**Kick-off: robot vacuum cleaner**

Appliance brands that buy components from us want a complete robot vacuum cleaner for flats and small houses. It will run on our own lines at 100,000 a year for several years, so dedicated tooling is acceptable. Processes and suppliers are open.

**Size and mass**
- It must pass under furniture with 85 mm of clearance.
- The body, without soft brushes, must fit within 340 mm in plan.
- Empty mass is at most 2.6 kg.

**Cleaning**
- It works on hard floors and short carpet, among dust, grit and long hair.
- It must reach dirt at least 25 mm beyond its own rim.
- It holds at least 0.2 litre of dust and 0.1 litre of water for damp wiping, 0.25 kg together. The wiping cloth and its carrier are a later accessory.
- The owner empties, refills and frees it of hair without tools.

**Driving**
- Speed is at least 0.25 m/s.
- It crosses sills of 10 mm.
- It stops at stairs, and all motion stops when it is lifted.
- It registers furniture at a push of no more than 5 N.

**Power**
- It is rated 14.4 V and 27 W while cleaning, for 1.5 hours on a charge.
- It recharges within 10 hours.
- The battery must meet IEC 62133-2.

**Dock**

Our existing dock stays. It supplies 19 V and at most 0.6 A through two sprung contacts, 70 mm apart and 45 mm behind the docked cleaner's nose. Their tips press upward and work between 12 and 16 mm above the floor. The dock sends a left and a right infrared beam, both modulated at 38 kHz.

---

Positions are from the middle of the disc, heights from the floor.

**1. Loads to carry**

I budget 2.3 kg empty and 2.55 kg full, which is 25 N. I estimate the centre of mass 21 mm ahead of the drive axle when empty and 10 mm when full. The caster touches the floor 108 mm ahead of the axle, so it carries 22.6 × 21 / 108 = 4.4 N empty and 25 × 10 / 108 = 2.3 N full. Each drive wheel then carries up to 11.3 N.

**2. No turret: the stack fills the height**

The roller tunnel ends at 41.5 mm. The blower body takes 44 to 60 mm, its suction duct ends at 73.4 mm and the roof at 76 mm. Under the 85 mm limit that leaves 9 mm, too little for a rotating laser scanner on top. I steer by gyro, wheel encoders and infrared sensors. The price is less orderly coverage than with a room map.

**3. Caster in front, dirt and water behind**

A rear caster would carry the full bin well, but its swivel needs 42 mm of height and the bin's floor lies at 29 mm. It would stand in the bin and cut through the tank. So the caster goes in front, with the battery behind it. A steel block of 40 × 33 × 18 mm, 171 g, sits above the caster. It adds 0.171 × 9.81 × 115 / 108 = 1.8 N there, most of the caster's load when the bin and tank are full.

**4. Wheels that reach down and climb**

- Each 65 mm wheel hangs on a trailing arm, 62 mm from pivot to axle, and can drop 20 mm.
- A 10 N spring pulls 37 mm above the pivot: 10 × 37 / 62 = 6 N at the tyre. This is below the wheel's load, so the robot rests on firm upper stops. At full drop I estimate 3 N.
- The roller drive ends 82 mm from the middle and the tyre starts at 88 mm. The gear case therefore lies outside the tyre and serves as the arm.
- Three spur stages give 45/11 × 44/12 × 44/12 = 55. A 370-size motor at 4,850 rpm turns the wheel at 88 rpm, 0.30 m/s.
- 2.5 mN m × 55 × 0.75 gives 0.10 N m, or 6.3 N from both wheels. Carpet drag of about 2.5 N and a gentle start of 1.3 N need 3.8 N.
- A 10 mm sill needs 11.3 N × 23.5 mm = 0.27 N m per wheel, against 0.4 N m for short peaks.
- The output runs in a 688 ball bearing and a plain bore in the cover. Overhang raises the bearing's load to 11.3 × 22.7 / 14.2 = 18 N, small for its size.
- The upper stop bears about 14 mm outside the tyre's middle. The 25 mm pivot tube keeps the arm from tipping sideways.

**5. A roller driven from above**

The 127 mm roller carries bristles and two soft vanes. Its 385-size motor must lie over the tunnel, 37.8 mm above the roller's axis. One gear pair of module 0.5 over that distance, at 7.4 to 1, needs a 67 mm wheel on an axis 19.2 mm above the floor: it would dig into the floor. A toothed belt (12 and 38 teeth) and one gear pair (12 and 28) fit. They give 1,200 rpm and 8 mN m × 7.4 × 0.8 = 0.047 N m.

The guard's front slopes at 45 degrees. At 10 mm height the tyre meets a sill 2.7 mm before the guard does. Two steel wires keep cords out of the roller. Two side brushes of 60 mm radius turn 121 mm from the middle and reach 30 mm past the rubbing band on the rim.

**6. Air up and over, dust out through the top**

Air enters the bin low, passes a screen, sponge and pleated filter, and leaves high toward the blower. Both ports face forward against foam gaskets, and the bay's rear wall presses the bin onto them. A flap keeps dust in when the bin is lifted out.

The flat tank slides out at the rear after two buttons are pressed. Its vent valve opens at 4 mbar. The wick lies within 26 mm of it, 2.6 mbar of water, so water leaves only when a cloth draws it.

**7. Sensing edges, furniture and lifting**

- Four infrared pairs look down. The front two lie 22 mm ahead of the trailing caster's contact. Stopping there from 0.3 m/s takes 0.3² / (2 × 0.022) = 2.0 m/s², before any delay.
- The half-round bumper moves 4 mm. Two sprung levers push it out, and their flags leave light barriers when it is hit. I estimate 3 N to trip.
- A switch in the chassis rides on a cam of each arm. It opens at about 17 mm of drop and cuts the supply of all six motors without the controller. Leaving the last 3 mm to the switch keeps the drive alive over sills.

**8. Supply and leads**

Four 18650 cells give 14.4 V × 3 Ah = 43.2 Wh. The dock's 0.6 A allows a 0.5 A charger: 3 / 0.5 = 6 hours plus taper. The main board lies over the battery with sockets along its edges. The cliff sensors' plugs have 1.0 mm pitch, as they have to pass a narrow hole in the chassis floor. The bumper's infrared pairs still have the same type; only the beacon receivers differ, with 1.25 mm. So only lead length and the final test guard against a swap, which could leave the robot blind at a stair. Before release the bumper's pairs need plugs of 1.5 mm pitch, which aren't in the model yet. Leads to the arms and bumper have slack. The keys' lead is 240 mm long, so the top cover can stand beside the robot while plugged in.

**Making, at 100,000 a year**

- **Shells, tray, ducts:** injection-moulded ABS, main walls 1.6 to 2.5 mm, mostly 0.6 to 1 degree of draft.
- **Arms, gear covers, roller drive case:** moulded 30 % glass-filled PA6, for stiffness. Draft would taper the long pivot bore by 0.5 mm, so it is cored small and drilled to 3.1 mm.
- **Gears:** moulded acetal against PA6, to run quietly on little grease.
- **Tyres, vanes, brush arms, bin seals:** TPE moulded over their carriers.
- **Bin and tank:** smoked PC, so the filling shows. The tank's lid is welded on.
- **Others:** die-cut foam and felt, coiled springs, bent guard wires, stamped brass charging pads, a sawn and drilled weight.
- **Bought:** motors, blower, battery, bearings, belt, filter, pins, switches, screws.

**Assembly**

1. Build the wheel modules, brush tray, blower and ducts as units.
2. Fit the cliff boards, speaker, caster and weight to the chassis.
3. Drop in the wheel modules and the drop switches, screw down the hoods that hold both, and hook in the springs. Add levers and side gearmotors.
4. Fit the tray, blower, duct and main board, and plug the leads.
5. Add the bumper and its sensor strip, plug in their leads and that of the keys, and fit the top cover.
6. Fit the battery from below, mate its plug and the charging pads' plug, and close the bottom cover with six screws.
7. Snap on the side brushes, put in the roller and snap the guard over it. Insert bin and tank.

The guard, roller and caster roller come out by hand. The battery is reached through the bottom cover.

**Check against the brief**

- Height 85 mm: met, 76 mm.
- Plan 340 mm: met, 303 mm over the rubbing bands.
- Mass 2.6 kg: met on the 2.3 kg budget; to be weighed.
- Reach 25 mm: met, 30 mm.
- Hard floors, short carpet, dust, grit and long hair: pick-up and tangling are to be tested.
- Dust 0.2 litre: met, about 0.26 below the filter. Water 0.1 litre: met, about 0.13. The 0.25 kg is in the load cases.
- Emptying, refilling and hair removal without tools: met for bin, tank, roller, side brushes and caster roller. The drive wheels can only be cleaned in place.
- Speed 0.25 m/s: met at 14.4 V, 0.30. With the pack down to 12 V the same load leaves at most 0.25; to be measured on carpet, and geared faster if short.
- Sills of 10 mm: to be tested. Torque suffices, but a smooth tyre would need a friction of 1.04, so the tread must catch the edge; if its 2 mm blocks slip, they must be made deeper. The caster's dome must also slide up, and the guard's wires and the tank's wick, 5.6 and 9.6 mm above the floor, must slide over.
- Stairs: to be tested. Just after reversing, before the caster has swung round, the front sensors lead its contact by only 6 mm, so the robot must set off slowly. There are no rear edge sensors, so it may reverse only over floor it has just crossed. The delay before braking costs 3 mm per 10 ms at full speed and is still to be worked out.
- Stop when lifted: to be tested. Either drop switch cuts all motors, but if only the nose is lifted the wheels stay loaded, and the controller must act on the front edge sensors.
- Push of 5 N: about 3 N estimated; to be tested.
- 27 W for 1.5 hours: 27 W is missed. With the blower at half power the motors alone take 1.9 A × 14.4 V = 27.4 W. The 5 V supply adds up to 3.5 W, which would leave 43.2 / 30.9 = 1.4 hours. The blower must run slower while cleaning; run time and suction are then to be tested. Full blower power shortens the run time.
- Recharge in 10 hours: about 6 plus taper; to be tested.
- IEC 62133-2: to be tested on the bought pack.
- Dock: positions met; to be tested with bin and tank full, when the sprung contacts push up under a light nose. Above 2.3 × 108 / 112 = 2.2 N together they lift it, so their force must be measured, and the steel block made heavier if needed. The 15 mm long pads lie 70 mm apart, centred 44.5 mm behind the nose, at 14.1 mm height, and two receivers read the beams.
- 100,000 a year: the processes suit it.

Trade-offs I accept:
- The brush tray is fixed, so the roller does not follow deep pile.
- With bin and tank full the caster is light, so starts must be ramped.

Also still open: the side gearmotors are unsealed, among grit and hair. Each shaft needs a felt ring, like the roller's drive.

design.py (build123d, millimetres) builds the pieces and their assembly, and ends with product, the parts list, where each made piece names the folder of its shop programs. Its other words: bodies: what moves as one, the first standing still; joins: how the copies of a body hold; joints: a tree, each at 0 in the pose drawn; stops: copies that meet at the end of a range; couples: gears, screws, belts and cables; followers: pushed along until they touch; rolls: how it runs on the floor; springs: their two ends; cables: drawn only; order: each copy with the way it comes from, and how far; show: about six seconds of the product at work; along: threaded on before the wire is fixed; yearly: how many are made in a year; spec: the ratings, loads, sizes and flows of such a product; drives: what moves each axis; tools: tool points with their payload. Part 1 of 4:

FILE: design.py
"""Round robot vacuum cleaner with two side brushes, a chevron roller, a dust bin and a water tank.

The nose points to -x, the left side is -y, and the floor is z = 0.
"""

import math
from functools import cache

from build123d import *


SIDES = LEFT, RIGHT = (-1, 1)
FAR = 200  # beyond everything
DRAFT, DEEP_DRAFT = 1.0, 0.6
WALL, INNER_WALL, THIN_WALL = 2.4, 2.0, 1.8

# Tapping screws 2.9 and 2.2: pilot, clearance hole and boss
PILOT, CLEAR, BOSS, PILOT_DEPTH = 2.3, 3.2, 6.2, 10.3
SMALL_PILOT, SMALL_CLEAR, SMALL_BOSS, SMALL_HEAD_ROOM, SMALL_PILOT_DEPTH = 1.75, 2.5, 5.2, 4.7, 7.3
LUG, LUG_THICK = 8.0, 3.0
POST, SLEEVE = 8.6, 6.0

# Skin
RADIUS, HEIGHT, RIM_Z, CHIN_Z, BELLY_Z = 150.0, 76.0, 24.5, 18.0, 14.5
TOP_RADIUS = RADIUS - 0.55
ROOF_Z = HEIGHT - WALL
BUMPER_END, SHELL_START, TOP_NOSE = 2.0, 8.0, 132.5
BAND_SHIFT, BAND_TOP, BAND_PROUD = 1.9, 39.5, 1.3
KEY_X, KEY_LENGTH, KEY_WIDTH, KEY_TRAVEL, KEY_FLOAT = -81.0, 48.0, 20.0, 0.3, 0.25
VENTS, VENT_X, VENT_PITCH, VENT_WIDTH = 5, 102.5, 3.6, 2.0  # exhaust, on the right side

# Bumper; angles count from the nose
BUMPER_TRAVEL, FLANGE_RADIUS, LEDGE_RADIUS, LEDGE_Z = 4.0, 139.0, 129.0, 72.0
WINDOW_Z, WINDOW_HIGH, WINDOW_ANGLE, WINDOW_RADIUS, WINDOW_THICK = 53.3, 22.2, 78.3, 148.6, 1.0
RUB_Z0, RUB_Z1, RUB_PROUD, RUB_ANGLE = 30.0, 39.5, 1.5, 82.0
STRIP_RADIUS, STRIP_THICK = 140.0, 2.2
STRIP_SCREW_RADIUS, STRIP_SCREW_ANGLES, LUG_TOP = 143.4, (11, 71.5, 84), 32.0
AHEAD_ANGLE, LENS_ANGLE, WALL_ANGLE = 29, 52.3, 66.5
EYE_ANGLES = (0, *(side * a for a in (AHEAD_ANGLE, LENS_ANGLE, WALL_ANGLE) for side in SIDES))
EYE_RADIUS, EYE_PITCH, APERTURE = 142.4, 10.0, 3.4
BAFFLE_WIDE, BAFFLE_HIGH, BAFFLE_THICK, BAFFLE_CORNER = 7.0, 4.0, 4.0, 0.8
BEACON_RADIUS, BEACON_ANGLE = 141.8, 4.6  # receivers of the dock's beacon
GUIDE_POST, GUIDE_Z0, GUIDE_Z1, GUIDE_WIDTH = (-107.0, 45.0), 67.5, 69.7, 12.0  # slotted arms
LEVER_PIVOT, LEVER_Z0, LEVER_Z1, LEVER_SWING = (-108.0, 67.0), 33.0, 39.0, 7.0
LEVER_X, LEVER_TIP_Y, LEVER_TIP, FLAG_Y, FLAG_TOP = -118.0, 40.0, 4.0, 24.0, 56.0
LEVER_Z = (LEVER_Z0 + LEVER_Z1) / 2
BARRIER_X, BARRIER_LONG, BARRIER_WIDE, BARRIER_HIGH, BARRIER_GAP, BARRIER_BASE = -117.6, 13.0, 6.0, 10.8, 5.0, 3.3  # ITR9608
RETURN_Y, RETURN_OUTER, RETURN_WIRE, RETURN_LENGTH = 31.0, 5.0, 0.4, 18.0

# Infrared pair, the same for cliffs and bumper, and its lenses
PAIR_LENGTH, PAIR_WIDTH, PAIR_THICK = 24.0, 9.0, 1.2
LENS_LENGTH, LENS_WIDTH, CLIFF_LENS_D, LENS_DEEP, LENS_RIM, LENS_FLANGE = 16.0, 11.0, 6.0, 1.2, 1.2, 1.1
CLIFFS = [(r, side * a) for r, a in ((130.5, 16.3), (132.0, 70.6)) for side in SIDES]
CLIFF_SEAT_Z, CLIFF_BOARD_Z, CLIFF_WALL, CLIFF_PANEL = 19.6, 24.5, 1.3, (29.0, 13.0)

# Chassis and bottom cover
FLOOR_Z0, FLOOR_Z1 = 26.5, 29.0
NOSE_RADIUS, NOSE_SHIFT, COVER_RADIUS, BELLY_RADIUS, COVER_THICK = 137.0, 1.5, 142.0, 122.0, 2.0
SKIRT_Z, NOSE_WALL_Z, FLANK_RADIUS, TAIL_RADIUS, TONGUE_X, TONGUE_END = 20.6, 46.0, 144.7, 147.3, -4.0, 84.0
RIB, RIB_TOP, FRONT_RIB_TOP = 1.8, 41.0, 52.0
PILLAR_ANGLES, PILLAR_WIDE = (8, 76), 10.0  # under the bumper's ledge
COVER_SCREWS = {(-102.0, 57.0): (7.5, 24.5), (57.0, 98.0): (6.0, 24.5), (96.0, 98.0): (6.0, 27.5)}  # well and seat
TOWERS, TOWER_TOP = ((-80.0, 50.0), (72.0, 110.0)), 58.0
PAD_AT, PAD_LONG, PAD_WIDE, PAD_THICK, PAD_TAB, PAD_FOLD = (-107.0, 35.0), 15.0, 16.0, 0.4, 5.0, 2.4
LABEL_X0, LABEL_X1, LABEL_WIDE, LABEL_THICK = -81.0, -46.0, 72.0, 0.2
BATTERY_X, BATTERY_SIDE, BATTERY_LONG, BATTERY_Z, BAY_ROOM = -68.0, 37.2, 70.0, 18.6, 0.6
COUPLER_AT, COUPLER_LONG, COUPLER_WIDE, COUPLER_HIGH, COUPLER_PITCH = (-38.0, 6.5), 24.8, 7.0, 9.7, 3.0  # Micro-Fit 3.0, three poles
DOCK_COUPLER_AT, DOCK_COUPLER_HIGH = (COUPLER_AT[0] + COUPLER_WIDE + RIB + 0.4, COUPLER_AT[1]), COUPLER_HIGH - COUPLER_PITCH  # two poles
WEIGHT_X, WEIGHT_Z, WEIGHT_LONG, WEIGHT_WIDE, WEIGHT_HIGH, WEIGHT_BORE = -110.0, 37.0, 40.0, 33.0, 18.0, 11.0
WEIGHT_SCREWS, WEIGHT_CLEAR, WEIGHT_CHAMFER = ((-123.0, 0), (-98.0, 0)), 3.4, 0.5
SPEAKER_ANGLE, SPEAKER_RADIUS, SPEAKER_Z, SPEAKER_D, SPEAKER_THICK = 67.0, 141.0, 56.0, 23.0, 5.0  # on the right side

# Drive wheels; a wheel module's own z runs outward from the arm's inner face
AXLE_X, WHEEL_D, TYRE_WIDTH, TRACK, TREAD_BLOCKS, TREAD_DEEP = 5.0, 65.0, 20.0, 196.0, 18, 2.0
AXLE = (AXLE_X, WHEEL_D / 2)
ARM_Y, CASE_DEEP, ARM_SLOPE, RIM_RADIUS = 109.0, 10.8, 20.0, 28.0
WHEEL_Z = TRACK / 2 - ARM_Y
WELL_X0, WELL_X1, WELL_Y0, WELL_Y1, ARM_WELL_X1, ARM_WELL_Y1 = -32.0, 41.0, 86.4, 109.6, 22.0, 123.8
PIVOT, PIVOT_PIN, PIVOT_BORE, PIVOT_LONG, DROP = (-57.0, 30.5), 3.0, 3.1, 32.0, 19.0
STAGES = ((0.5, 11, 45), (0.6, 12, 44), (0.6, 12, 44))  # module, pinion, wheel: 55 to 1
SHIFT, BACKLASH, GEAR_PIN, GEAR_PIN_LONG, GEAR_BORE, PIN_Z = 0.3, 0.1, 2.0, 12.0, 2.15, 0.3
PLANE_A, PLANE_B = (2.1, 6.5), (6.9, 10.5)
CASE_RADIUS, MOTOR_SEAT, OUTPUT_D, OUTPUT_FLATS, OUTPUT_END, STUB_D = 16.0, 13.6, 8.0, 6.0, -11.8, 5.0
CASE_EARS = ((-22.0, 25.0), (11.5, 13.2), (-16.5, -12.5))
MOTOR_D, MOTOR_LONG, MOTOR_HOLES, MOTOR_BOSS, MOTOR_SHAFT = 24.4, 31.0, 17.0, 6.5, 2.0  # 370 size
STOP_X, STOP_Z = AXLE_X, 53.0
HOOD_X0, HOOD_X1, HOOD_Y0, HOOD_Y1, HOOD_TOP = -64.0, 42.5, 84.3, 113.7, 69.0
HOOD_SCREWS, HOOD_DOWEL, DOWEL_D = ((-58.0, 76.5), (-68.0, 108.0), (46.5, 98.0)), (46.5, 91.0), 3.0
PIVOT_Y, CRADLE_WIDE, CRADLE_LONG, CRADLE_TOP = (HOOD_Y0 + HOOD_Y1) / 2, 6.2, PIVOT_LONG + 2.8, 31.8
SPRING_X, SPRING_Z, SPRING_LENGTH, SPRING_OUTER, SPRING_WIRE, ANCHOR_D = -46.5, 67.5, 80.0, 6.0, 0.7, 4.5
SPRING_Y = ARM_Y + CASE_DEEP + THIN_WALL / 2
ANCHOR = (SPRING_X + SPRING_LENGTH + ANCHOR_D / 2, SPRING_Y)
SWITCH_LONG, SWITCH_WIDE, SWITCH_HIGH, SWITCH_TRAVEL, PLUNGER_OUT = 12.8, 5.8, 6.5, 1.0, 2.6
SWITCH_SPARE, PLUNGER_IN = 1.0, 2.8  # the cam uses half of the plunger's stroke
SWITCH_X, SWITCH_Y, SWITCH_Z = 23.75, 116.9, 36.4
CAM_RADIUS, CAM_THICK, CAM_FALL, CAM_DWELL, CAM_RAMP = 78.4, 3.2, 2.0, 14.5, 5.5  # about the arm's pivot; dwell and ramp in degrees of drop

# Caster and side brushes
CASTER_X, CASTER_WELL, FORK_D, TRAIL, CASTER_D, CASTER_WIDE = -111.0, 40.0, 35.0, 8.0, 20.0, 16.0
CASTER_TOP, CASTER_PIN, CASTER_PIN_LONG, FORK_Z, FORK_THROAT = 42.0, 3.0, 24.0, 7.0, 2.5
CLIP_THICK, CLIP_WIDE, CLIP_GAP, CLIP_ROOT = 2.1, 1.4, 1.0, 17.0
BRUSH_AT, BRUSH_RADIUS, BRUSH_HUB, DISH_RADIUS, DISH_Z = (-80.0, 91.0), 60.0, 22.0, 33.0, 18.5
BRUSH_ARMS, BRUSH_POSE, BRUSH_SQUARE, HUB_Z0, HUB_Z1, STAR_TOP = 3, {LEFT: -41, RIGHT: 180}, 3.6, 12.0, 15.3, 17.9
BRUSH_LINE = ((9.0, 16.6), (15.0, 15.4), (21.0, 11.9), (27.0, 8.2), (36.0, 4.3), (47.0, 1.7), (BRUSH_RADIUS, 0.8))  # radius, height
GEARMOTOR_D, GEARMOTOR_HIGH = 25.0, 34.0
SOCKET_Z0, SOCKET_Z1, COLLAR, COLLAR_TOP, FINGER_TOP, BRUSH_GAP = 13.6, 18.4, 4.6, 24.3, 25.7, 3.9

# Roller, tray and guard; the drive case's own z runs outward from the tray's left end
ROLLER, ROLLER_D, CORE_D, CORE_HALF, VANE_D, CHEVRON = (10.0, 19.2), 38.4, 21.0, 63.5, 38.2, 80.0
CORE_WALL, TUFT_D, TUFT_ROOT, TUFT_HOLE, TUFT_PITCH, END_TUFT_PITCH = 2.8, 2.2, 3.0, 4.5, 4.1, 4.5
TUNNEL, TRAY_Y0, TRAY_Y1, TRAY_END, TRAY_Z, TRAY_REAR_Z = 20.3, -66.0, 70.1, 74.0, 9.3, 13.0
THROAT_HALF, MOUTH_X, INLET_Z0, INLET_Z1, PORT_HALF = 36.0, 52.3, 32.4, 46.5, 34.0
TRAY_SCREWS, CASE_SCREWS = ((-19.0, 58.0), (39.0, 58.0)), ((-18.2, 20.0), (18.2, 20.0))
ROLLER_STAGE, PULLEYS, BELT_PITCH, BELT_TEETH, BELT_WIDE, BELT_SETTING = (0.5, 12, 28), (12, 38), 2.0, 54, 3.0, 0.4  # GT2 belt
DRIVE_DEEP, DRIVE_COVER, DRIVE_EARS, DRIVE_SQUARE, BELT_Z = 11.6, 1.6, ((-15.2, 30.0), (15.2, 30.0), (16.6, 6.0)), 4.2, 7.5
ROLLER_MOTOR_D, ROLLER_MOTOR_LONG, ROLLER_MOTOR_HOLES, ROLLER_MOTOR_BOSS, ROLLER_SHAFT = 27.7, 38.0, 16.0, 10.0, 2.3  # 385 size
CAP_Y0, CAP_Y1, CAP_SIDE, CAP_RECESS, ROLLER_PIN, ROLLER_SHIFT = 65.0, 73.2, 12.0, 0.4, 3.0, 6.7
IDLER_PIN_Z, IDLER_PIN_LONG = -1.0, 16.0
FELT_D, FELT_BORE, FELT_THICK, CAP_FELT_BORE, CAP_FELT_THICK = 12.2, 6.0, 1.0, ROLLER_PIN - 0.1, CAP_Y0 - CORE_HALF
GUARD_X0, GUARD_X1, GUARD_HALF, GUARD_Z, GUARD_CORNER = -20.0, 50.0, 81.5, 7.5, 12.0
GUARD_RAMP, GUARD_SEAM_Y = 6.8, 67.0  # the ramp rises at 45 degrees
OPENING_X0, OPENING_X1, OPENING_HALF = -11.0, 33.0, 65.5
WIRE_Y, WIRE_D, WIRE_Z, WIRE_X0, WIRE_X1, WIRE_TOP, WIRE_BEND, WIRE_RAMP = 23.0, 1.2, 6.2, -15.0, 35.5, 12.5, 1.3, 2.1
LIP_SCREWS, LIP_Z, LIP_THICK, LIP_X1 = ((41.0, 22.0), (41.0, 57.0)), 0.1, 1.5, 43.0
LATCH_Y0, LATCH_Y1, LATCH_SLIT, LATCH_TRAVEL, BARB, BARB_WIDE = 29.0, 54.0, 1.2, 1.9, 1.1, 5.0
CLAMP_Z = TRAY_Z + LIP_THICK - 0.2

# Blower and ducts
FAN_AT, FAN_D, FAN_Z0, FAN_Z1, FAN_EYE, FAN_EARS, FAN_EAR_RADIUS = (-16.0, 19.0), 58.0, 44.0, 60.0, 26.0, (135, 240, 350), 36.5
FAN_Z = (FAN_Z0 + FAN_Z1) / 2
GROMMET_D, GROMMET_WAIST, GROMMET_BORE, GROMMET_Z0, GROMMET_Z1 = 11.0, 7.6, 5.2, 47.5, 54.5
SPOUT_ANGLE, SPOUT_OFFSET, SPOUT_LONG, SPOUT_WIDE, SPOUT_HIGH, SPOUT_GRIP = 29.0, 17.0, 33.0, 18.0, 14.0, 5.0
EXHAUST_LONG, DUCT_WALL = 112.0, 1.6
DUCT_Z0, DUCT_Z1, DUCT_SCREW, OUTLET_X, OUTLET_Z0, OUTLET_Z1 = 61.4, 71.8, (45.0, 45.0), 52.0, 63.0, 70.3
GASKET_THICK, GASKET_WEB, EYE_GASKET_D, EYE_GASKET_THICK = 3.0, 3.1, 36.0, 2.0

# Dust bin: lifts out through the top
BIN_X, BIN_RADIUS, BIN_HALF, BIN_CHAMFER = 54.0, 138.5, 80.0, (60.0, 91.0)
GRIP_X, GRIP_D, GRIP_DEEP = 93.5, 36.0, 8.0
SHELF_Z, FILTER_X0, FILTER_X1, FILTER_HALF, FILTER_Z, SPONGE_THICK, FILTER_THICK = 60.0, 80.0, 118.0, 46.0, 51.5, 2.0, 8.0
FLAP_AT, FLAP_PIN, FLAP_HALF, FLAP_OPEN = (59.0, 50.5), 3.0, 36.5, 60.0
FLAP_SCREW, FLAP_SCREW_Z = (63.0, 39.7), FLAP_AT[1] + FLAP_PIN / 2 + 0.2
TAB_X, TAB_WIDE, TAB_THICK, TAB_END, NOSE_Z, NOSE_WIDE, NOSE_PROUD = 101.5, 12.0, 1.7, 51.5, 56.0, 6.0, 1.1
SEAL_SEAT, SEAL_ROOT, SEAL_LIP, SEAL_BITE, SPIGOT_Z = 4.8, 1.3, 0.7, 0.5, 70.8

# Water tank: slides out at the rear
TANK_X, WING_X, TANK_HALF, TANK_RADIUS, TANK_Z0, TANK_Z1, WING_STEP = 55.5, 66.0, 86.0, 149.0, 11.0, 22.4, 0.8
WING_FLOOR = TANK_Z0 + WING_STEP + THIN_WALL
BUTTON_X0, BUTTON_X1, BUTTON_BACK, BUTTON_TRAVEL, BUTTON_RADIUS = 68.5, 87.5, 110.0, 3.0, 149.3
RAIL_X1, RAIL_Y, CATCH_X, CATCH_Y = 105.0, 91.0, 74.0, 103.0
BUTTON_SPRING, BUTTON_SPRING_Z, BUTTON_SPRING_OUTER, BUTTON_SPRING_WIRE, BUTTON_SPRING_LENGTH = (74.0, 114.0), 18.0, 4.5, 0.4, 9.0
PLUG_X, PLUG_D, PLUG_THICK, WICK_D, WICK_THICK, WICK_PROUD = 135.0, 12.0, 1.2, 5.0, 5.0, 0.2
TANK_VENT, VALVE_D, VALVE_FLANGE, VALVE_SEAT, VALVE_LONG = (115.0, 0.0), 4.0, 6.0, 0.9, 6.5

# Boards
BOARD_Z, BOARD_THICK, BOARD_X0, BOARD_X1, BOARD_HALF, BOARD_NOSE, BOARD_NOSE_HALF = 60.5, 1.6, -100.0, -47.0, 66.0, -122.0, 36.0
BOARD_SCREWS, TOWER_HOLE = ((-101.0, 22.0), (-52.0, 44.0)), 8.0
KEY_BOARD_Z, KEY_BOARD_THICK, KEY_BOARD_LONG, KEY_BOARD_WIDE, KEY_SCREW_Y = 67.2, 1.2, 42.0, 38.0, 15.2
KEY_PITCH, KEY_WIRE_Y, TACT_SIDE, TACT_HIGH, TACT_STEM = 24.0, -8.0, 6.0, 2.4, 0.7
WIRE_HOLES = ((-127.8, 27.0), (-70.0, 72.0))  # front cliff, side cliff
BATTERY_HOLE, WIRE_HOLE_D = (COUPLER_AT[0], -26.0), 5.4


# ---------------------------------------------------------------- places

def polar(radius, angle, centre=(0, 0)):
    return centre[0] + radius * math.cos(math.radians(angle)), centre[1] + radius * math.sin(math.radians(angle))


def both(*points):
    """Each point on the left and on the right."""
    return [(x, side * y) for x, y in points for side in SIDES]


def bearing_from_nose(radius, angle, z=0):
    """A frame on the front rim: x outward, z up."""
    return Rot(0, 0, 180 - angle) * Pos(radius, 0, z)


def outward(side, y, at=(0, 0), turn=0):
    """A frame at (x, z) = at, y from the middle, whose z points out of that side."""
    return Plane((at[0], side * y, at[1]), x_dir=(1, 0, 0), z_dir=(0, side, 0)).location * Rot(0, 0, -side * turn)


def pitch_distance(stage):
    return stage[0] * (stage[1] + stage[2]) / 2


def belt_span():
    """Distance of the pulleys' axes for the belt's length."""
    small, large = (n * BELT_PITCH / math.pi for n in PULLEYS)
    free = BELT_TEETH * BELT_PITCH - math.pi * (small + large) / 2
    return (free + math.sqrt(free ** 2 - 2 * (large - small) ** 2)) / 4


# Axes of a wheel's gear train from the motor to the axle, and of the roller's drive, about the axle and the roller
TRAIN = [polar(sum(map(pitch_distance, STAGES[k:])), 180 - ARM_SLOPE) for k in range(len(STAGES) + 1)]
MOTOR_SCREWS = [polar(MOTOR_HOLES / 2, turn - ARM_SLOPE, TRAIN[0]) for turn in (90, 270)]
ARM_PIVOT = (PIVOT[0] - AXLE[0], PIVOT[1] - AXLE[1])
IDLER = (0, pitch_distance(ROLLER_STAGE))
ROLLER_MOTOR = (0, IDLER[1] + belt_span())
FAN_POSTS = [polar(FAN_EAR_RADIUS, angle, FAN_AT) for angle in FAN_EARS]
STRIP_SCREWS = both(*(polar(STRIP_SCREW_RADIUS, 180 - angle) for angle in STRIP_SCREW_ANGLES))
SPEAKER = Rot(0, 0, SPEAKER_ANGLE) * Pos(SPEAKER_RADIUS, 0, FLOOR_Z1) * Rot(0, DEEP_DRAFT, 0) * Pos(0, 0, SPEAKER_Z - FLOOR_Z1) * Rot(0, -90, 0)
ROLLER_TURN = 4 * 360 / ROLLER_STAGE[2] - 90
ON_ROLLER = outward(LEFT, 0, ROLLER, ROLLER_TURN)
SPOUT = Pos(*FAN_AT) * Rot(0, 0, SPOUT_ANGLE) * Pos(0, SPOUT_OFFSET)


# ---------------------------------------------------------------- sketches

def outline(*corners):
    """A polygon; a third number rounds that corner."""
    if sum(a[0] * b[1] - a[1] * b[0] for a, b in zip(corners, corners[1:] + corners[:1])) < 0:
        corners = corners[::-1]
    face = Face(Wire.make_polygon([corner[:2] for corner in corners]))
    for x, y, radius in (corner for corner in corners if len(corner) == 3 and corner[2]):
        face = face.fillet_2d(radius, [face.vertices().sort_by_distance((x, y, 0))[0]])
    return face


def rect(x0, x1, y0, y1, radius=0):
    return outline((x0, y0, radius), (x1, y0, radius), (x1, y1, radius), (x0, y1, radius))


def centred(long, wide, radius=0, at=(0, 0)):
    return rect(at[0] - long / 2, at[0] + long / 2, at[1] - wide / 2, at[1] + wide / 2, radius)


def disc(d, at=(0, 0)):
    return Face(Wire.make_circle(d / 2, Plane((*at, 0))))


def discs(d, points):
    return [disc(d, at) for at in points]


def ring(outer, inner, at=(0, 0)):
    return disc(outer, at) - disc(inner, at)


def wrapped(*circles):
    """The outline of a band drawn anticlockwise round circles (centre, radius)."""
    pairs = list(zip(circles, circles[1:] + circles[:1]))
    normals = [math.degrees(math.atan2(b[1] - a[1], b[0] - a[0]) - math.acos((ra - rb) / math.dist(a, b))) for (a, ra), (b, rb) in pairs]
    edges = []
    for ((a, ra), (b, rb)), normal, following in zip(pairs, normals, normals[1:] + normals[:1]):
        sweep = (following - normal) % 360
        edges += [Edge.make_line(polar(ra, normal, a), polar(rb, normal, b)),
                  Edge.make_three_point_arc(*(polar(rb, normal + sweep * part, b) for part in (0, 0.5, 1)))]
    return Face(Wire(edges))


def slot(a, b, d):
    return wrapped((a, d / 2), (b, d / 2))


def pill(long, wide, at=(0, 0)):
    return slot((at[0] - (long - wide) / 2, at[1]), (at[0] + (long - wide) / 2, at[1]), wide)


def behind(x):
    return rect(x, FAR, -FAR, FAR)


def ahead_of(x):
    return rect(-FAR, x, -FAR, FAR)


def grown(sketch, amount):
    return Face(sketch.face().outer_wire().offset_2d(amount)) if amount else sketch.face()


def listed(shapes):
    return [one for shape in shapes for one in listed(shape)] if isinstance(shapes, (list, tuple)) else [shapes]


def paired(*shapes):
    """Sketches or solids with their images on the other side."""
    return [image for shape in listed(shapes) for image in (shape, shape.mirror(Plane.XZ))]


def gear_teeth(module, count, pinion):
    """Involute teeth, 20 degrees. A pinion has a tooth on +x, a wheel a gap on -x."""
    shift, angle = SHIFT if pinion else -SHIFT, math.radians(20)
    pitch = module * count / 2
    base, root, tip = pitch * math.cos(angle), pitch - module * (1.25 - shift), pitch + module * (shift + (0.9 if pinion else 1))
    involute = lambda a: math.tan(a) - a
    half = lambda r: math.degrees((math.pi / 2 + 2 * shift * math.tan(angle) - BACKLASH / 2 / module) / count + involute(angle) - involute(math.acos(min(base / r, 1))))
    radii, step, edges = (root, (max(base, root) + tip) / 2, tip), 360 / count, []
    for k in range(count):
        middle = k * step + (0 if pinion else 180 + step / 2)
        rising, falling = [polar(r, middle - half(r)) for r in radii], [polar(r, middle + half(r)) for r in radii[::-1]]
        edges += [Edge.make_three_point_arc(*rising), Edge.make_line(rising[-1], falling[0]),
                  Edge.make_three_point_arc(*falling), Edge.make_line(falling[-1], polar(root, middle + step - half(root)))]
    return Face(Wire(edges))


def pulley_radius(count):
    return count * BELT_PITCH / math.pi / 2 - 0.254  # GT2 pitch line


def pulley_teeth(count):
    return disc(2 * pulley_radius(count)) - discs(1.15, [polar(pulley_radius(count) - 0.2, 360 * k / count) for k in range(count)])


# ---------------------------------------------------------------- features

def prism(sketch, z0, z1, draft=DRAFT):
    """The sketch at z0, extruded to z1; its sides lean in toward z1 by the draft."""
    bodies = []
    for face in (face for one in listed(sketch) for face in one.faces()):
        body = Solid.extrude(Pos(0, 0, z0) * face, (0, 0, z1 - z0))
        sides = [side for side in body.faces() if abs(side.normal_at().Z) < 0.5]
        bodies.append(body.draft(sides, Plane((0, 0, z0), z_dir=(0, 0, z1 - z0)), draft) if draft else body)
    return bodies[0] if len(bodies) == 1 else bodies


def across(sketch, y0, y1, draft=0):
    """A sketch in (x, z), extruded from y0 to y1."""
    return Plane.XZ * prism(sketch, -y0, -y1, draft)


def lengthwise(sketch, x0, x1, draft=0):
    """A sketch in (y, z), extruded from x0 to x1."""
    return Plane.YZ * prism(sketch, x0, x1, draft)


def turned(*corners, at=(0, 0)):
    """A profile in (radius, z), revolved about the upright through `at`."""
    return Pos(*at) * Solid.revolve(Plane.XZ * outline(*corners), 360, Axis.Z)


def join(*bodies):
    add(listed(bodies))


def cut(*bodies):
    add(listed(bodies), mode=Mode.SUBTRACT)


def trim(body):
    add(body, mode=Mode.INTERSECT)


def pad(sketch, z0, z1, draft=DRAFT):
    join(prism(sketch, z0, z1, draft))


def pocket(sketch, z0, z1, draft=DRAFT):
    cut(prism(sketch, z0, z1, draft))


def pilots(points, z0, z1, d=PILOT):
    """Cored holes for tapping screws that enter at z0, with a lead-in."""
    way, taper = math.copysign(1, z1 - z0), abs(z1 - z0) * math.tan(math.radians(DEEP_DRAFT))
    return [turned((0, z0), (d / 2 + 0.3, z0), (d / 2, z0 + way * 0.3), (d / 2 - taper, z1), (0, z1), at=at) for at in points]


def mirrored(piece):
    with BuildPart() as image:
        add(piece)
        mirror(about=Plane.XZ, mode=Mode.REPLACE)
    return image.part


# ---------------------------------------------------------------- top cover, keys

def wall_radius(z, inside=False):
    """Radius of the side wall, which leans in from the rim."""
    return RADIUS - (RADIUS - TOP_RADIUS) * (z - RIM_Z) / (HEIGHT - RIM_Z) - WALL * inside


@cache
def bin_plan(grow=0):
    """The bin's outline at its rim."""
    plan = (outline((BIN_X, -BIN_CHAMFER[0]), (BIN_CHAMFER[1], -BIN_HALF), (FAR, -BIN_HALF), (FAR, BIN_HALF), (BIN_CHAMFER[1], BIN_HALF), (BIN_X, BIN_CHAMFER[0]))
            & (Rot(0, 0, 180) * disc(2 * BIN_RADIUS))).face()
    return grown(plan.fillet_2d(6, plan.vertices()), grow)


def lid_plan(grow=0):
    """With an ear on each side, from which a tab hangs."""
    return bin_plan(grow) + centred(TAB_WIDE + 2 * grow, 2 * (BIN_HALF + 0.15 + TAB_THICK + grow), max(grow, 0), (TAB_X, 0))


def bumper_room():
    """What the top cover leaves to the bumper."""
    return prism(ahead_of(SHELL_START), HEIGHT, RIM_Z - 1, DEEP_DRAFT) - prism(disc(2 * TOP_NOSE), ROOF_Z, HEIGHT, 0)


def vent_slots():
    return [across(centred(VENT_WIDTH + 1, SPOUT_HIGH + 2, 1.2, (VENT_X + VENT_PITCH * (k - (VENTS - 1) / 2), FAN_Z)), 125, 88, DRAFT) for k in range(VENTS)]


def sound_slots():
    x, y = polar(RADIUS, SPEAKER_ANGLE)
    return [across(centred(VENT_WIDTH, 13, 0.8, (x + VENT_PITCH * (k - 1.5), SPEAKER_Z)), y + 6, y - 8, DRAFT) for k in range(4)]


def make_top_cover():
    with BuildPart() as cover:
        join(turned((0, HEIGHT), (TOP_RADIUS, HEIGHT, 5), (RADIUS, RIM_Z), (RADIUS - WALL, RIM_Z), (TOP_RADIUS - WALL, ROOF_Z, 2.6), (0, ROOF_Z)))
        crest = RADIUS + BAND_PROUD - BAND_SHIFT  # the band is set back, so that it runs out into both flanks
        band = turned((crest - 1.8, RIM_Z), (crest, RIM_Z), (crest - 0.16, BAND_TOP - 0.4), (crest - 1.8, BAND_TOP + 0.4), at=(BAND_SHIFT, 0))
        join(band & prism(behind(30), RIM_Z, HEIGHT, 0))
        cut(bumper_room(), vent_slots(), sound_slots(), prism(lid_plan(0.4), HEIGHT, ROOF_Z, 0))  # the bin's opening
        keys = pill(KEY_LENGTH, KEY_WIDTH, (KEY_X, 0))
        cut(prism(keys, ROOF_Z, HEIGHT, 0), prism(grown(keys, 0.9), HEIGHT, HEIGHT - 0.7, 45))
        key_screws = both((KEY_X, KEY_SCREW_Y))
        join(prism(discs(BOSS + 0.4, both(*TOWERS)), ROOF_Z, TOWER_TOP), prism(discs(SMALL_BOSS, key_screws), ROOF_Z, KEY_BOARD_Z + KEY_BOARD_THICK))
        cut(pilots(both(*TOWERS), TOWER_TOP, ROOF_Z), pilots(key_screws, KEY_BOARD_Z + KEY_BOARD_THICK, ROOF_Z + 0.8, SMALL_PILOT))
    return cover.part


def make_key():
    """One half of the long button, about the button's middle, with z = 0 at the top face. It floats on its switch, clear of the cover."""
    cap, gap, flange = pill(KEY_LENGTH - 0.5, KEY_WIDTH - 0.5), 0.15, -WALL - KEY_FLOAT
    stem_end = KEY_BOARD_Z + KEY_BOARD_THICK + TACT_HIGH + TACT_STEM - HEIGHT
    with BuildPart() as key:
        pad(cap & behind(gap), flange, 0, 0)
        pad(grown(cap, 1.4) & behind(gap), flange - 1.1, flange, 0)
        pocket(grown(cap, -1.4) & behind(gap + 1.4), flange - 1.1, -1.5)
        pad(disc(2.6, (KEY_PITCH / 2, 0)), -1.5, stem_end)
    return key.part


# ---------------------------------------------------------------- bumper

def bumper_half():
    return prism(ahead_of(BUMPER_END + 0.3), RIM_Z, HEIGHT, DEEP_DRAFT)


def nose_sector(angle):
    return outline((0, 0), polar(2 * FAR, 180 - angle), (-2 * FAR, 0), polar(2 * FAR, 180 + angle))


def radial(sketch, angle, r0, r1, draft=0):
    """A sketch (sideways, z) extruded along the radius at that angle from the nose."""
    return Rot(0, 0, 180 - angle) * lengthwise(sketch, r0, r1, draft)


def window_band(r0, r1, high):
    """A band with round ends, between two radii."""
    middle = prism(nose_sector(WINDOW_ANGLE), WINDOW_Z - high / 2, WINDOW_Z + high / 2, 0)
    ends = [radial(disc(high - 0.02, (0, WINDOW_Z)), side * WINDOW_ANGLE, r0 - 2, r1 + 2) for side in SIDES]
    return (middle + ends) & prism(ring(2 * r1, 2 * r0), RIM_Z, HEIGHT, 0)


def eye_openings():
    """The openings behind the window, each with the way its slide leaves."""
    openings = []
    for angle in EYE_ANGLES:
        x, y = polar(WINDOW_RADIUS - 0.6, 180 - angle)
        if abs(angle) < 45:
            # The bar between the two carries the window and keeps the emitter's glare from the receiver
            openings += [(lengthwise(centred(9, 6.5, 2, (y, WINDOW_Z + way * EYE_PITCH / 2)), x - 6, x + 5, DRAFT), "-X") for way in SIDES]
        else:
            side = math.copysign(1, angle)
            holes = [centred(LENS_WIDTH + 2.5, WINDOW_HIGH - 2.4, 2, (x, WINDOW_Z))] if abs(angle) == LENS_ANGLE else [centred(9, 6.5, 2, (x, WINDOW_Z + way * EYE_PITCH / 2)) for way in SIDES]
            openings += [(across(hole, y + side * 8, y - side * 8, DRAFT), "+Y" if side > 0 else "-Y") for hole in holes]

    # Set outward, so that each beacon receiver sees its own side and only just past the middle
    x, y = polar(WINDOW_RADIUS - 0.6, 180 - BEACON_ANGLE)
    openings += [(lengthwise(centred(7, 6.5, 2, (side * (y + 2.5), WINDOW_Z)), x - 6, x + 5, DRAFT), "-X") for side in SIDES]
    return openings


def over_lugs():
    """The room above each screw lug, which a lifter forms."""
    return [Pos(*at, LUG_TOP) * Rot(0, 1.5, 0) * prism(centred(15, 12), 0, HEIGHT - LUG_TOP, 0) for at in STRIP_SCREWS]


def make_bumper():
    arm_x, arm_y = GUIDE_POST
    with BuildPart() as bumper:
        join(turned((RADIUS, RIM_Z), (TOP_RADIUS, HEIGHT, 6), (FLANGE_RADIUS + 0.4, HEIGHT), (FLANGE_RADIUS, HEIGHT - 0.4), (FLANGE_RADIUS, ROOF_Z - 0.3), (LEDGE_RADIUS, ROOF_Z - 0.3),
                    (LEDGE_RADIUS, LEDGE_Z), (FLANGE_RADIUS, LEDGE_Z - 0.2), (wall_radius(LEDGE_Z, True), LEDGE_Z - 0.8), (RADIUS - WALL, RIM_Z)))
        trim(bumper_half())
        crest = RADIUS + RUB_PROUD
        rub = turned((RADIUS - 1, RUB_Z0 - 0.8), (crest, RUB_Z0 + 0.6, 1), (crest, RUB_Z1 - 1.2, 1), (RADIUS - 1, RUB_Z1 + 0.8))
        end_x = polar(RADIUS, 180 - RUB_ANGLE)[0]
        join(rub & across(rect(-FAR, end_x + 2, RUB_Z0 - 1, RUB_Z1 + 1, 4), -FAR, FAR) & prism(outline((-FAR, -FAR), (end_x - 50, -FAR), (end_x + 50, -100), (end_x + 50, 100), (end_x - 50, FAR), (-FAR, FAR)), RIM_Z, HEIGHT, 0))
        window_end = (polar(WINDOW_RADIUS, 180 - WINDOW_ANGLE)[0], WINDOW_Z)
        cut(across(slot((-FAR, WINDOW_Z), window_end, WINDOW_HIGH + 0.4), -FAR, FAR) & prism(ring(2 * RADIUS + 2, 2 * WINDOW_RADIUS), RIM_Z, HEIGHT, 0))
        cut([opening for opening, _ in eye_openings()])
        inside = prism(disc(2 * RADIUS - WALL), RIM_Z, HEIGHT, 0)
        for at, room in zip(STRIP_SCREWS, over_lugs()):
            join((prism(slot(at, (at[0] * 1.04, at[1] * 1.04), SMALL_BOSS + 0.3), LUG_TOP + 0.5, RIM_Z) & inside) - room)
        cut(pilots(STRIP_SCREWS, RIM_Z, LUG_TOP - 1.3, SMALL_PILOT))
        lane = rect(-FAR, arm_x, arm_y - GUIDE_WIDTH / 2, arm_y + GUIDE_WIDTH / 2)
        join(paired(prism(lane & ring(2 * LEDGE_RADIUS + 3.4, 2 * LEDGE_RADIUS - 2), GUIDE_Z1, LEDGE_Z + 0.6, 0),
                    prism((lane & disc(2 * LEDGE_RADIUS + 3.4)) + disc(GUIDE_WIDTH, GUIDE_POST), GUIDE_Z0, GUIDE_Z1, 0)))
        pocket(paired(pill(SLEEVE + BUMPER_TRAVEL + 0.1, SLEEVE + 0.4 - 0.1, (arm_x - BUMPER_TRAVEL / 2, arm_y))), GUIDE_Z0, GUIDE_Z1, 0)
    return bumper.part


def make_window():
    with BuildPart() as window:
        join(window_band(WINDOW_RADIUS, WINDOW_RADIUS + WINDOW_THICK, WINDOW_HIGH))
        lens = Pos(0, WINDOW_Z) * Rot(0, 0, 90) * pill(LENS_LENGTH + 0.1, LENS_WIDTH + 0.1)
        apertures = discs(APERTURE, [(0, WINDOW_Z + way * EYE_PITCH / 2) for way in SIDES])
        for side in SIDES:
            cut(radial(lens, side * LENS_ANGLE, EYE_RADIUS, RADIUS + 1),
                [radial(hole, side * angle, EYE_RADIUS, RADIUS + 1) for hole in apertures for angle in (AHEAD_ANGLE, WALL_ANGLE)])
    return window.part


def flanged_lens(plan):
    """Its flange bears on z = 0."""
    with BuildPart() as lens:
        pad(grown(plan, LENS_RIM), 0, -LENS_FLANGE, 0)
        pad(plan, 0, LENS_DEEP, 0)
        fillet(lens.faces().sort_by(Axis.Z)[-1].edges(), 0.5)
    return lens.part


def make_cliff_lens():
    """One for the emitter and one for the receiver, so that no light is piped across."""
    return flanged_lens(disc(CLIFF_LENS_D))


def make_bumper_lens():
    return flanged_lens(pill(LENS_LENGTH, LENS_WIDTH))


def make_eye_baffle():
    """Black foam between an eye's emitter and receiver, from the board to the bumper's bar or lens"""
    with BuildPart() as baffle:
        with BuildSketch():
            RectangleRounded(BAFFLE_HIGH, BAFFLE_WIDE, BAFFLE_CORNER)
        extrude(amount=BAFFLE_THICK)
    return baffle.part


def strip_ends():
    return prism(ahead_of(BUMPER_END + 0.3), RIM_Z, CHIN_Z)


def make_bumper_strip():
    """Closes the bumper from below and carries its infrared pairs and the beacon receivers."""
    seat, board_z = CHIN_Z + STRIP_THICK, WINDOW_Z - PAIR_LENGTH / 2
    section = (STRIP_RADIUS, CHIN_Z), (145, CHIN_Z, 3), (RADIUS, RIM_Z - 1), (RADIUS, RIM_Z)
    with BuildPart() as strip:
        join(turned(*section, (RADIUS - WALL, RIM_Z), (143.8, seat), (STRIP_RADIUS, seat)))
        trim(strip_ends())
        envelope = turned(*section, (RADIUS - WALL - 0.4, RIM_Z), (RADIUS - WALL - 1, HEIGHT), (STRIP_RADIUS, HEIGHT))
        join([boss & envelope for boss in prism(discs(SMALL_HEAD_ROOM + 2, STRIP_SCREWS), seat - 0.5, RIM_Z)])
        rooms = [prism(rect(0, PAIR_THICK + 0.05, -PAIR_WIDTH / 2 - 0.05, PAIR_WIDTH / 2 + 0.05), board_z, HEIGHT, -DEEP_DRAFT),
                 prism(centred(12, PAIR_WIDTH - 1.8), board_z, HEIGHT, -DEEP_DRAFT), prism(rect(0.3, 6, -PAIR_WIDTH / 2 + 1.2, PAIR_WIDTH / 2 - 1.2), seat - 1, board_z + 0.5, -DEEP_DRAFT)]
        for radius, angles in ((EYE_RADIUS, EYE_ANGLES), (BEACON_RADIUS, (-BEACON_ANGLE, BEACON_ANGLE))):
            holder = prism(rect(STRIP_RADIUS + 0.3 - radius, 3.7, -PAIR_WIDTH / 2 - 2, PAIR_WIDTH / 2 + 2), seat - 0.3, board_z + PAIR_LENGTH, DEEP_DRAFT) - rooms
            join([(bearing_from_nose(radius, angle) * holder) & envelope for angle in angles])
        cut(prism(discs(SMALL_HEAD_ROOM, STRIP_SCREWS), CHIN_Z - 1, seat), prism(discs(SMALL_CLEAR, STRIP_SCREWS), seat, RIM_Z, -DRAFT))
        pocket(paired(slot(BRUSH_AT, (BRUSH_AT[0] - BUMPER_TRAVEL, BRUSH_AT[1]), 35)), CHIN_Z, seat, 0)
    return strip.part


def lever_tip():
    reach = wall_radius(LEVER_Z1, True) - LEVER_TIP / 2
    return -math.sqrt(reach ** 2 - LEVER_TIP_Y ** 2), LEVER_TIP_Y


def make_right_lever():
    """Pushes the bumper out; its flag leaves a slotted light barrier under the main board when the bumper is pressed"""
    knee, heel = (LEVER_X, 54), (LEVER_X, FLAG_Y)
    plan = disc(10.2, LEVER_PIVOT) + [slot(LEVER_PIVOT, knee, 3.4), slot(knee, heel, 3.6), slot((LEVER_X, LEVER_TIP_Y), lever_tip(), LEVER_TIP)] - disc(SLEEVE + 0.3, LEVER_PIVOT)
    with BuildPart() as lever:
        join(prism(plan, LEVER_Z, LEVER_Z1, 0), prism(plan, LEVER_Z, LEVER_Z0, 0))
        pad(centred(3, 2.2, 0, heel), LEVER_Z1, FLAG_TOP, DEEP_DRAFT)
        join(lengthwise(disc(RETURN_OUTER - 2 * RETURN_WIRE - 0.6, (RETURN_Y, LEVER_Z)), LEVER_X, LEVER_X + 5.5, 4))
    return lever.part


def make_left_lever():
    return mirrored(make_right_lever())


# ---------------------------------------------------------------- chassis, bottom cover

def nose_disc(inset=0):
    return disc(2 * (NOSE_RADIUS - inset), (NOSE_SHIFT, 0))


def cliff_frame(radius, angle, z=0):
    """x along the rim toward the nose, z up."""
    return bearing_from_nose(radius, angle, z) * Rot(0, 0, math.copysign(90, angle))


def cliff_lenses():
    return [cliff_frame(*cliff, CLIFF_SEAT_Z) * Pos(way * EYE_PITCH / 2, 0) for cliff in CLIFFS for way in SIDES]


def flank_span():
    return prism(rect(SHELL_START - 0.3, WING_X - 0.3, -FAR, FAR), FLOOR_Z1, CHIN_Z - 1)


def ramp_section(lift=0):
    foot, head = (OPENING_X1, TRAY_REAR_Z + 1.8), (MOUTH_X - 2.4, FLOOR_Z1)
    return outline((foot[0], foot[1] - 1.4), (foot[0] + 1.5, foot[1] - 1.4), (head[0], head[1] - 2.7), (head[0], head[1] + lift), (foot[0], foot[1] + 2 * lift))


def tall_posts(points, top, d=POST - 1):
    """Posts on the floor, and the holes that core them from below."""
    return prism(discs(d, points), FLOOR_Z1, top, DEEP_DRAFT), prism(discs(d - 3.6, points), FLOOR_Z0, top - PILOT_DEPTH - 1.5, DEEP_DRAFT)


def pivot_cradles():
    """The ends of the right arm's pin drop into these, through a lead-in; they also guide the hood's nose."""
    x, half = PIVOT[0], PIVOT_PIN / 2 + 0.03
    plan = centred(CRADLE_WIDE, CRADLE_LONG, 0, (x, PIVOT_Y)) - rect(-FAR, FAR, HOOD_Y0 + INNER_WALL, HOOD_Y1 - INNER_WALL)
    groove = outline(*((x + way * wide, z) for way in SIDES for wide, z in ((half, FLOOR_Z1), (half, CRADLE_TOP - 0.8), (half + 0.7, CRADLE_TOP))[::way]))
    return [block - across(groove, PIVOT_Y - PIVOT_LONG / 2 - 0.2, PIVOT_Y + PIVOT_LONG / 2 + 0.2) for block in prism(plan, FLOOR_Z1, CRADLE_TOP)]


def switch_pocket():
    """The right drop switch slides in from above, between its plunger and its pins; the hood closes the inner side and the top."""
    seat, y0, y1 = SWITCH_Z - SWITCH_LONG / 2, SWITCH_Y - SWITCH_WIDE / 2, SWITCH_Y + SWITCH_WIDE / 2
    block = prism(rect(SWITCH_X - 1.65, SWITCH_X + SWITCH_HIGH + 1.6, y0 - 0.1, y1 + 1.7), FLOOR_Z1, seat + 8.5, DEEP_DRAFT)
    return block - prism([rect(SWITCH_X - 0.05, SWITCH_X + SWITCH_HIGH + 0.05, y0 - 1, y1 + 0.1), centred(FAR, 1.9, 0, (0, SWITCH_Y))], seat, seat + 9, -DEEP_DRAFT)

def make_chassis():
    """Carries every module on one flat floor; only its two flanks show."""
    cliffs = [polar(r, 180 - a) for r, a in CLIFFS]
    battery = centred(BATTERY_SIDE + 2 * BAY_ROOM + 0.4, BATTERY_LONG + 2 * BAY_ROOM + 0.4, 1, (BATTERY_X, 0))
    cover_screws, from_above = both(*COVER_SCREWS), both(*HOOD_SCREWS, *TRAY_SCREWS)
    with BuildPart() as chassis:
        pad(nose_disc() + (disc(2 * FLANK_RADIUS) & behind(TONGUE_X)) + (disc(2 * TAIL_RADIUS) & behind(WING_X)), FLOOR_Z0, FLOOR_Z1, 0)

        # Rim: nose wall and skirt, flanks, tongues behind the bumper's ends, and the ring over the tank
        nose = (nose_disc(0.01) - nose_disc(INNER_WALL)) & ahead_of(SHELL_START - 0.4)
        pad(nose - paired(rect(-FAR, 0, LEVER_TIP_Y - 9, LEVER_TIP_Y + 5)), FLOOR_Z1, NOSE_WALL_Z)
        pad(nose - [cliff_frame(*cliff) * centred(PAIR_LENGTH + 3, 20) for cliff in CLIFFS], FLOOR_Z0, SKIRT_Z)
        join((turned((COVER_RADIUS + 0.3, FLOOR_Z0), (COVER_RADIUS + 0.5, CHIN_Z), (145, CHIN_Z, 2), (RADIUS, RIM_Z - 1), (RADIUS, RIM_Z), (RADIUS - WALL, RIM_Z),
                     (FLANK_RADIUS + 0.1, CHIN_Z + 3.2), (FLANK_RADIUS, FLOOR_Z0)) & flank_span()).solids())
        pad(ring(2 * FLANK_RADIUS - 0.02, 2 * (FLANK_RADIUS - 2.6)) & rect(TONGUE_X, TONGUE_END, -FAR, FAR), FLOOR_Z1, LEDGE_Z - 2, DEEP_DRAFT)
        pad(ring(2 * TAIL_RADIUS, 2 * COVER_RADIUS + 1.6) & behind(WING_X), FLOOR_Z0, RIM_Z, 0)
        pillars = [(nose_disc(0.3) - nose_disc(3.5)) & (Rot(0, 0, 180 - angle) * rect(0, FAR, -PILLAR_WIDE / 2, PILLAR_WIDE / 2)) for angle in PILLAR_ANGLES]
        pad(paired(pillars), FLOOR_Z1, LEDGE_Z - 0.5, DEEP_DRAFT)  # they take a push on the bumper's top

        # Bays for the bin, battery, both plugs, caster and speaker; the bin's rear wall holds it against its gaskets
        bay = lid_plan(2.5) - bin_plan(-0.15) - centred(TAB_WIDE + 1, 2 * (BIN_HALF + TAB_THICK + 0.3), 0, (TAB_X, 0))
        pad(Pos(-0.2, 0) * bay - rect(0, BIN_X + 10, -THROAT_HALF - 5, THROAT_HALF + 5), FLOOR_Z1, ROOF_Z - 0.2, DEEP_DRAFT)
        couplers, socket = (COUPLER_AT, DOCK_COUPLER_AT), (COUPLER_WIDE + 0.4, COUPLER_LONG + 0.4)
        cradle = rect(COUPLER_AT[0] - socket[0] / 2 - RIB, DOCK_COUPLER_AT[0] + socket[0] / 2 + RIB, COUPLER_AT[1] - socket[1] / 2 - RIB, COUPLER_AT[1] + socket[1] / 2 + RIB)
        pad(cradle - [centred(*size, 0, at) for at in couplers for size in (socket, (3.4, FAR))], FLOOR_Z0, SKIRT_Z)
        pad(centred(socket[0] + 1, RIB, 0, DOCK_COUPLER_AT), FLOOR_Z0, BELLY_Z + COVER_THICK + DOCK_COUPLER_HIGH + 0.3)
        pad(grown(battery, INNER_WALL), FLOOR_Z1, TOWER_TOP, DEEP_DRAFT)
        pocket(battery, FLOOR_Z0, BATTERY_Z + BATTERY_SIDE, DEEP_DRAFT)
        pad(ring(CASTER_WELL + 3.2, CASTER_WELL, (CASTER_X, 0)) & ahead_of(BATTERY_X - BATTERY_SIDE / 2 - 3), FLOOR_Z0, DISH_Z + 0.3)
        join(Rot(0, 0, SPEAKER_ANGLE) * prism(rect(SPEAKER_RADIUS, SPEAKER_RADIUS + 2.4, -13.5, 13.5), FLOOR_Z1, LEDGE_Z - 2, DEEP_DRAFT))
        cut(Rot(0, 0, SPEAKER_ANGLE) * prism(centred(12, SPEAKER_D - 7, 0, (SPEAKER_RADIUS, 0)), SPEAKER_Z - 7, HEIGHT, -DRAFT))

        # Posts, towers and bosses
        sleeves = [(both(GUIDE_POST), GUIDE_Z0, GUIDE_Z1 + 0.3, SLEEVE), (both(LEVER_PIVOT), LEVER_Z0, LEVER_Z1 + 0.3, SLEEVE),
                   (both(ANCHOR), SPRING_Z - 3.2, SPRING_Z + 3.2, ANCHOR_D), (FAN_POSTS[:2], GROMMET_Z0, GROMMET_Z1 - 0.2, GROMMET_BORE)]
        plain = [(both(*BOARD_SCREWS), BOARD_Z), (both(DUCT_SCREW), DUCT_Z0)]
        bodies, holes = [], []
        for points, shoulder, top, d in sleeves:
            bodies += [prism(discs(POST, points), FLOOR_Z1, shoulder, DEEP_DRAFT), prism(discs(d, points), shoulder, top, DEEP_DRAFT)]
            holes += pilots(points, top, top - PILOT_DEPTH) if d > ANCHOR_D else pilots(points, top, top - SMALL_PILOT_DEPTH, SMALL_PILOT)
            if top - PILOT_DEPTH > FLOOR_Z1 + 4:
                holes += prism(discs(POST - 3.8, points), FLOOR_Z0, top - PILOT_DEPTH - 1.5, DEEP_DRAFT)
        for points, top in plain:
            posts, cores = tall_posts(points, top)
            bodies, holes = bodies + posts, holes + cores + pilots(points, top, top - PILOT_DEPTH)
        for (x, y), (well, seat) in COVER_SCREWS.items():
            face = seat + COVER_THICK
            bodies += prism(discs(BOSS + 0.3, both((x, y))), FLOOR_Z1, face + 10)
            holes += pilots(both((x, y)), face, face + 8.5)
            if face > FLOOR_Z0:
                bodies += prism(discs(well + 7.6, both((x, y))), FLOOR_Z1, face + INNER_WALL)
                holes += prism(discs(well + 4, both((x, y))), FLOOR_Z0, face)
        bodies += [prism(discs(10.6, both(*TOWERS)), FLOOR_Z1, TOWER_TOP, DEEP_DRAFT), prism(discs(BOSS, from_above), FLOOR_Z0, SKIRT_Z),
                   prism(discs(SMALL_BOSS, cliffs), FLOOR_Z0, CLIFF_BOARD_Z), prism(discs(SMALL_BOSS - 0.4, cliffs), FLOOR_Z1, FLOOR_Z1 + 2.6),
                   [cliff_frame(*cliff) * prism(rect(3.5, PAIR_LENGTH / 2 - 1, way * (PAIR_WIDTH / 2 + 0.1), way * (PAIR_WIDTH / 2 + 1.3)), FLOOR_Z0, CLIFF_BOARD_Z - 0.9, 0)
                    for cliff in CLIFFS for way in [math.copysign(1, cliff[1])]],
                   prism(disc(WEIGHT_BORE - 0.4, (CASTER_X, 0)), FLOOR_Z1, CASTER_TOP), prism(discs(BOSS + 0.3, WEIGHT_SCREWS), FLOOR_Z1, WEIGHT_Z)]
        holes += [prism(discs(6.8, both(*TOWERS)), FLOOR_Z0, TOWER_TOP - INNER_WALL, DEEP_DRAFT), prism(discs(CLEAR, both(*TOWERS)), TOWER_TOP - INNER_WALL, TOWER_TOP, 0),
                  pilots(from_above, FLOOR_Z1, SKIRT_Z + 1.2), pilots(cliffs, CLIFF_BOARD_Z, FLOOR_Z1 + 1.4, SMALL_PILOT),
                  prism(disc(SLEEVE + 0.5, (CASTER_X, 0)), FLOOR_Z0, CASTER_TOP, DEEP_DRAFT), pilots(WEIGHT_SCREWS, WEIGHT_Z, FLOOR_Z1 - 0.3)]

        # Seats of the wheel modules
        dowel = turned((0, FLOOR_Z1), (DOWEL_D / 2, FLOOR_Z1), (DOWEL_D / 2, FLOOR_Z1 + LUG_THICK - 0.6), (DOWEL_D / 2 - 0.5, FLOOR_Z1 + LUG_THICK), (0, FLOOR_Z1 + LUG_THICK), at=HOOD_DOWEL)
        bodies += paired(pivot_cradles(), switch_pocket(), dowel)

        # Gussets of the spring anchors, seats of the return springs, saddle of the exhaust duct
        seat_x = LEVER_X + 1.8 + RETURN_LENGTH
        cradle = prism(rect(seat_x - 5, seat_x + 2, RETURN_Y - 4.2, RETURN_Y + 4.2), FLOOR_Z1, LEVER_Z + 3)
        cradle -= prism(rect(seat_x - 7, seat_x, RETURN_Y - 2.6, RETURN_Y + 2.6), FLOOR_Z1, LEVER_Z + 4, -DRAFT)
        bodies += paired(cradle, prism(rect(ANCHOR[0] + 3, ANCHOR[0] + 13, SPRING_Y - 0.9, SPRING_Y + 0.9), FLOOR_Z1, SPRING_Z - 16, DEEP_DRAFT))
        bodies += [SPOUT * prism(centred(INNER_WALL, 14, 0, (SPOUT_LONG + 72, 0)), FLOOR_Z1, FAN_Z - SPOUT_HIGH / 2 - DUCT_WALL - 0.9)]

        # Ribs tie caster, posts and towers to the bays and the rim
        caster, (front, rear), (_, middle, last) = (CASTER_X, 0), TOWERS, COVER_SCREWS
        bay_x, bay_y = BATTERY_X - BATTERY_SIDE / 2 - 1.6, BATTERY_LONG / 2 + 1.6
        ribs = lambda *lines: paired([slot(a, b, RIB) for a, b in lines])
        seat = [slot((NOSE_SHIFT - NOSE_RADIUS + 1.2, 0), (bay_x, 0), RIB), *ribs((caster, BOARD_SCREWS[0]))]
        low = ribs(((middle[0], 65), (middle[0], 131)), ((rear[0], 73), (rear[0], 123.5)), ((last[0], BIN_HALF + 3.4), (last[0], 108)), (middle, last))
        high = ribs((BOARD_SCREWS[0], (bay_x, BOARD_SCREWS[0][1])), (GUIDE_POST, front), (front, BOARD_SCREWS[1]), (front, (front[0], bay_y)), (BOARD_SCREWS[1], (BOARD_SCREWS[1][0], bay_y)),
                    (BOARD_SCREWS[1], (BOARD_SCREWS[1][0], 66)), ((BOARD_SCREWS[1][0], 66), (-16, 66)))
        under = ribs(((-94, 60), (TRAY_SCREWS[0][0], 60)), ((-64, bay_y), (-64, 60)), ((bay_x, bay_y), (-52, bay_y)))
        bodies += [prism(seat, FLOOR_Z1, WEIGHT_Z, DEEP_DRAFT), prism(low, FLOOR_Z1, RIB_TOP, DEEP_DRAFT), prism(high, FLOOR_Z1, FRONT_RIB_TOP, DEEP_DRAFT),
                   prism([*under, *(slot((x, -y), (x, y), RIB) for x, y in (TRAY_SCREWS[0], (bay_x, bay_y)))], FLOOR_Z0, SKIRT_Z)]
        join(bodies)
        cut(holes)

        # Openings for the wheels, tray and gearmotors, and for the leads with their plugs
        reach = TUNNEL + INNER_WALL + 0.8
        openings = paired(rect(PIVOT[0] - 4.7, WELL_X1 - 0.7, WELL_Y0, HOOD_Y1 - INNER_WALL - 0.1), rect(WELL_X0 - 7, ARM_WELL_X1, ARM_Y, ARM_WELL_Y1 + 0.2),
                          disc(7.4, BRUSH_AT), discs(CLEAR, [polar(MOTOR_HOLES / 2, turn, BRUSH_AT) for turn in (0, 180)]),
                          discs(WIRE_HOLE_D, WIRE_HOLES))
        openings += [rect(ROLLER[0] - reach, ROLLER[0] + reach, -GUARD_HALF - 0.3, GUARD_HALF - 1), rect(ROLLER[0], MOUTH_X - 2.4, -THROAT_HALF - 3, THROAT_HALF + 3),
                     centred(14, 14, 2, (BATTERY_HOLE[0] + 1.5, BATTERY_HOLE[1])), centred(8, 4, 1, (ROLLER[0], -GUARD_HALF + 0.6))]
        pocket(openings, FLOOR_Z0, FLOOR_Z1, 0)
        join(across(ramp_section(), -THROAT_HALF + 0.3, THROAT_HALF - 0.3))

        # Stops for the dropped arms
        dropped = Pos(*PIVOT) * Rot(0, 0, -DROP) * Pos(-ARM_PIVOT[0], -ARM_PIVOT[1]) * gear_case_plan()
        join(paired(prism(rect(WELL_X0 - 14, WELL_X0 - 7, HOOD_Y1 + 0.5, HOOD_Y1 + 4.5), FLOOR_Z1, FLOOR_Z1 + 2.5)))
        cut(paired(across(dropped, ARM_Y, ARM_WELL_Y1 - 1.9)))
    return chassis.part


def make_nose_weight():
    """Balances the full bin and tank behind the axle, so that the caster keeps about 2 N; the caster's boss locates it"""
    with BuildPart() as weight:
        with BuildSketch():
            Rectangle(WEIGHT_LONG, WEIGHT_WIDE)
        extrude(amount=WEIGHT_HIGH)
        with Locations((CASTER_X - WEIGHT_X, 0, WEIGHT_HIGH)):
            Hole(WEIGHT_BORE / 2)
        with Locations(*((x - WEIGHT_X, y, WEIGHT_HIGH) for x, y in WEIGHT_SCREWS)):
            Hole(WEIGHT_CLEAR / 2)
        chamfer(weight.faces().sort_by(Axis.Z)[0].edges().filter_by(GeomType.CIRCLE).sort_by(SortBy.RADIUS)[-1], WEIGHT_CHAMFER)
    return weight.part


def tank_plan(grow=0, aside=0):
    """The tank's front edge, carried on past the rim."""
    half = TANK_HALF + grow + aside
    return behind(WING_X - grow) + rect(TANK_X - grow, FAR / 2, -half, half, 8 + grow)


def guard_plan(grow=0):
    return grown(outline((GUARD_X0, -GUARD_HALF, 3), (GUARD_X1, -GUARD_HALF, 3), (GUARD_X1, GUARD_HALF, 3), (GUARD_X0 + GUARD_CORNER, GUARD_HALF, 3), (GUARD_X0, GUARD_HALF - GUARD_CORNER, 3)), grow)


def rail_windows():
    """Through these the core forms the top of the tank's rails."""
    return paired(prism(rect(WING_X + 1.5, RAIL_X1 + 0.2, TANK_HALF + 0.6, RAIL_Y), TANK_Z1 - 0.2, FLOOR_Z0, -DRAFT))
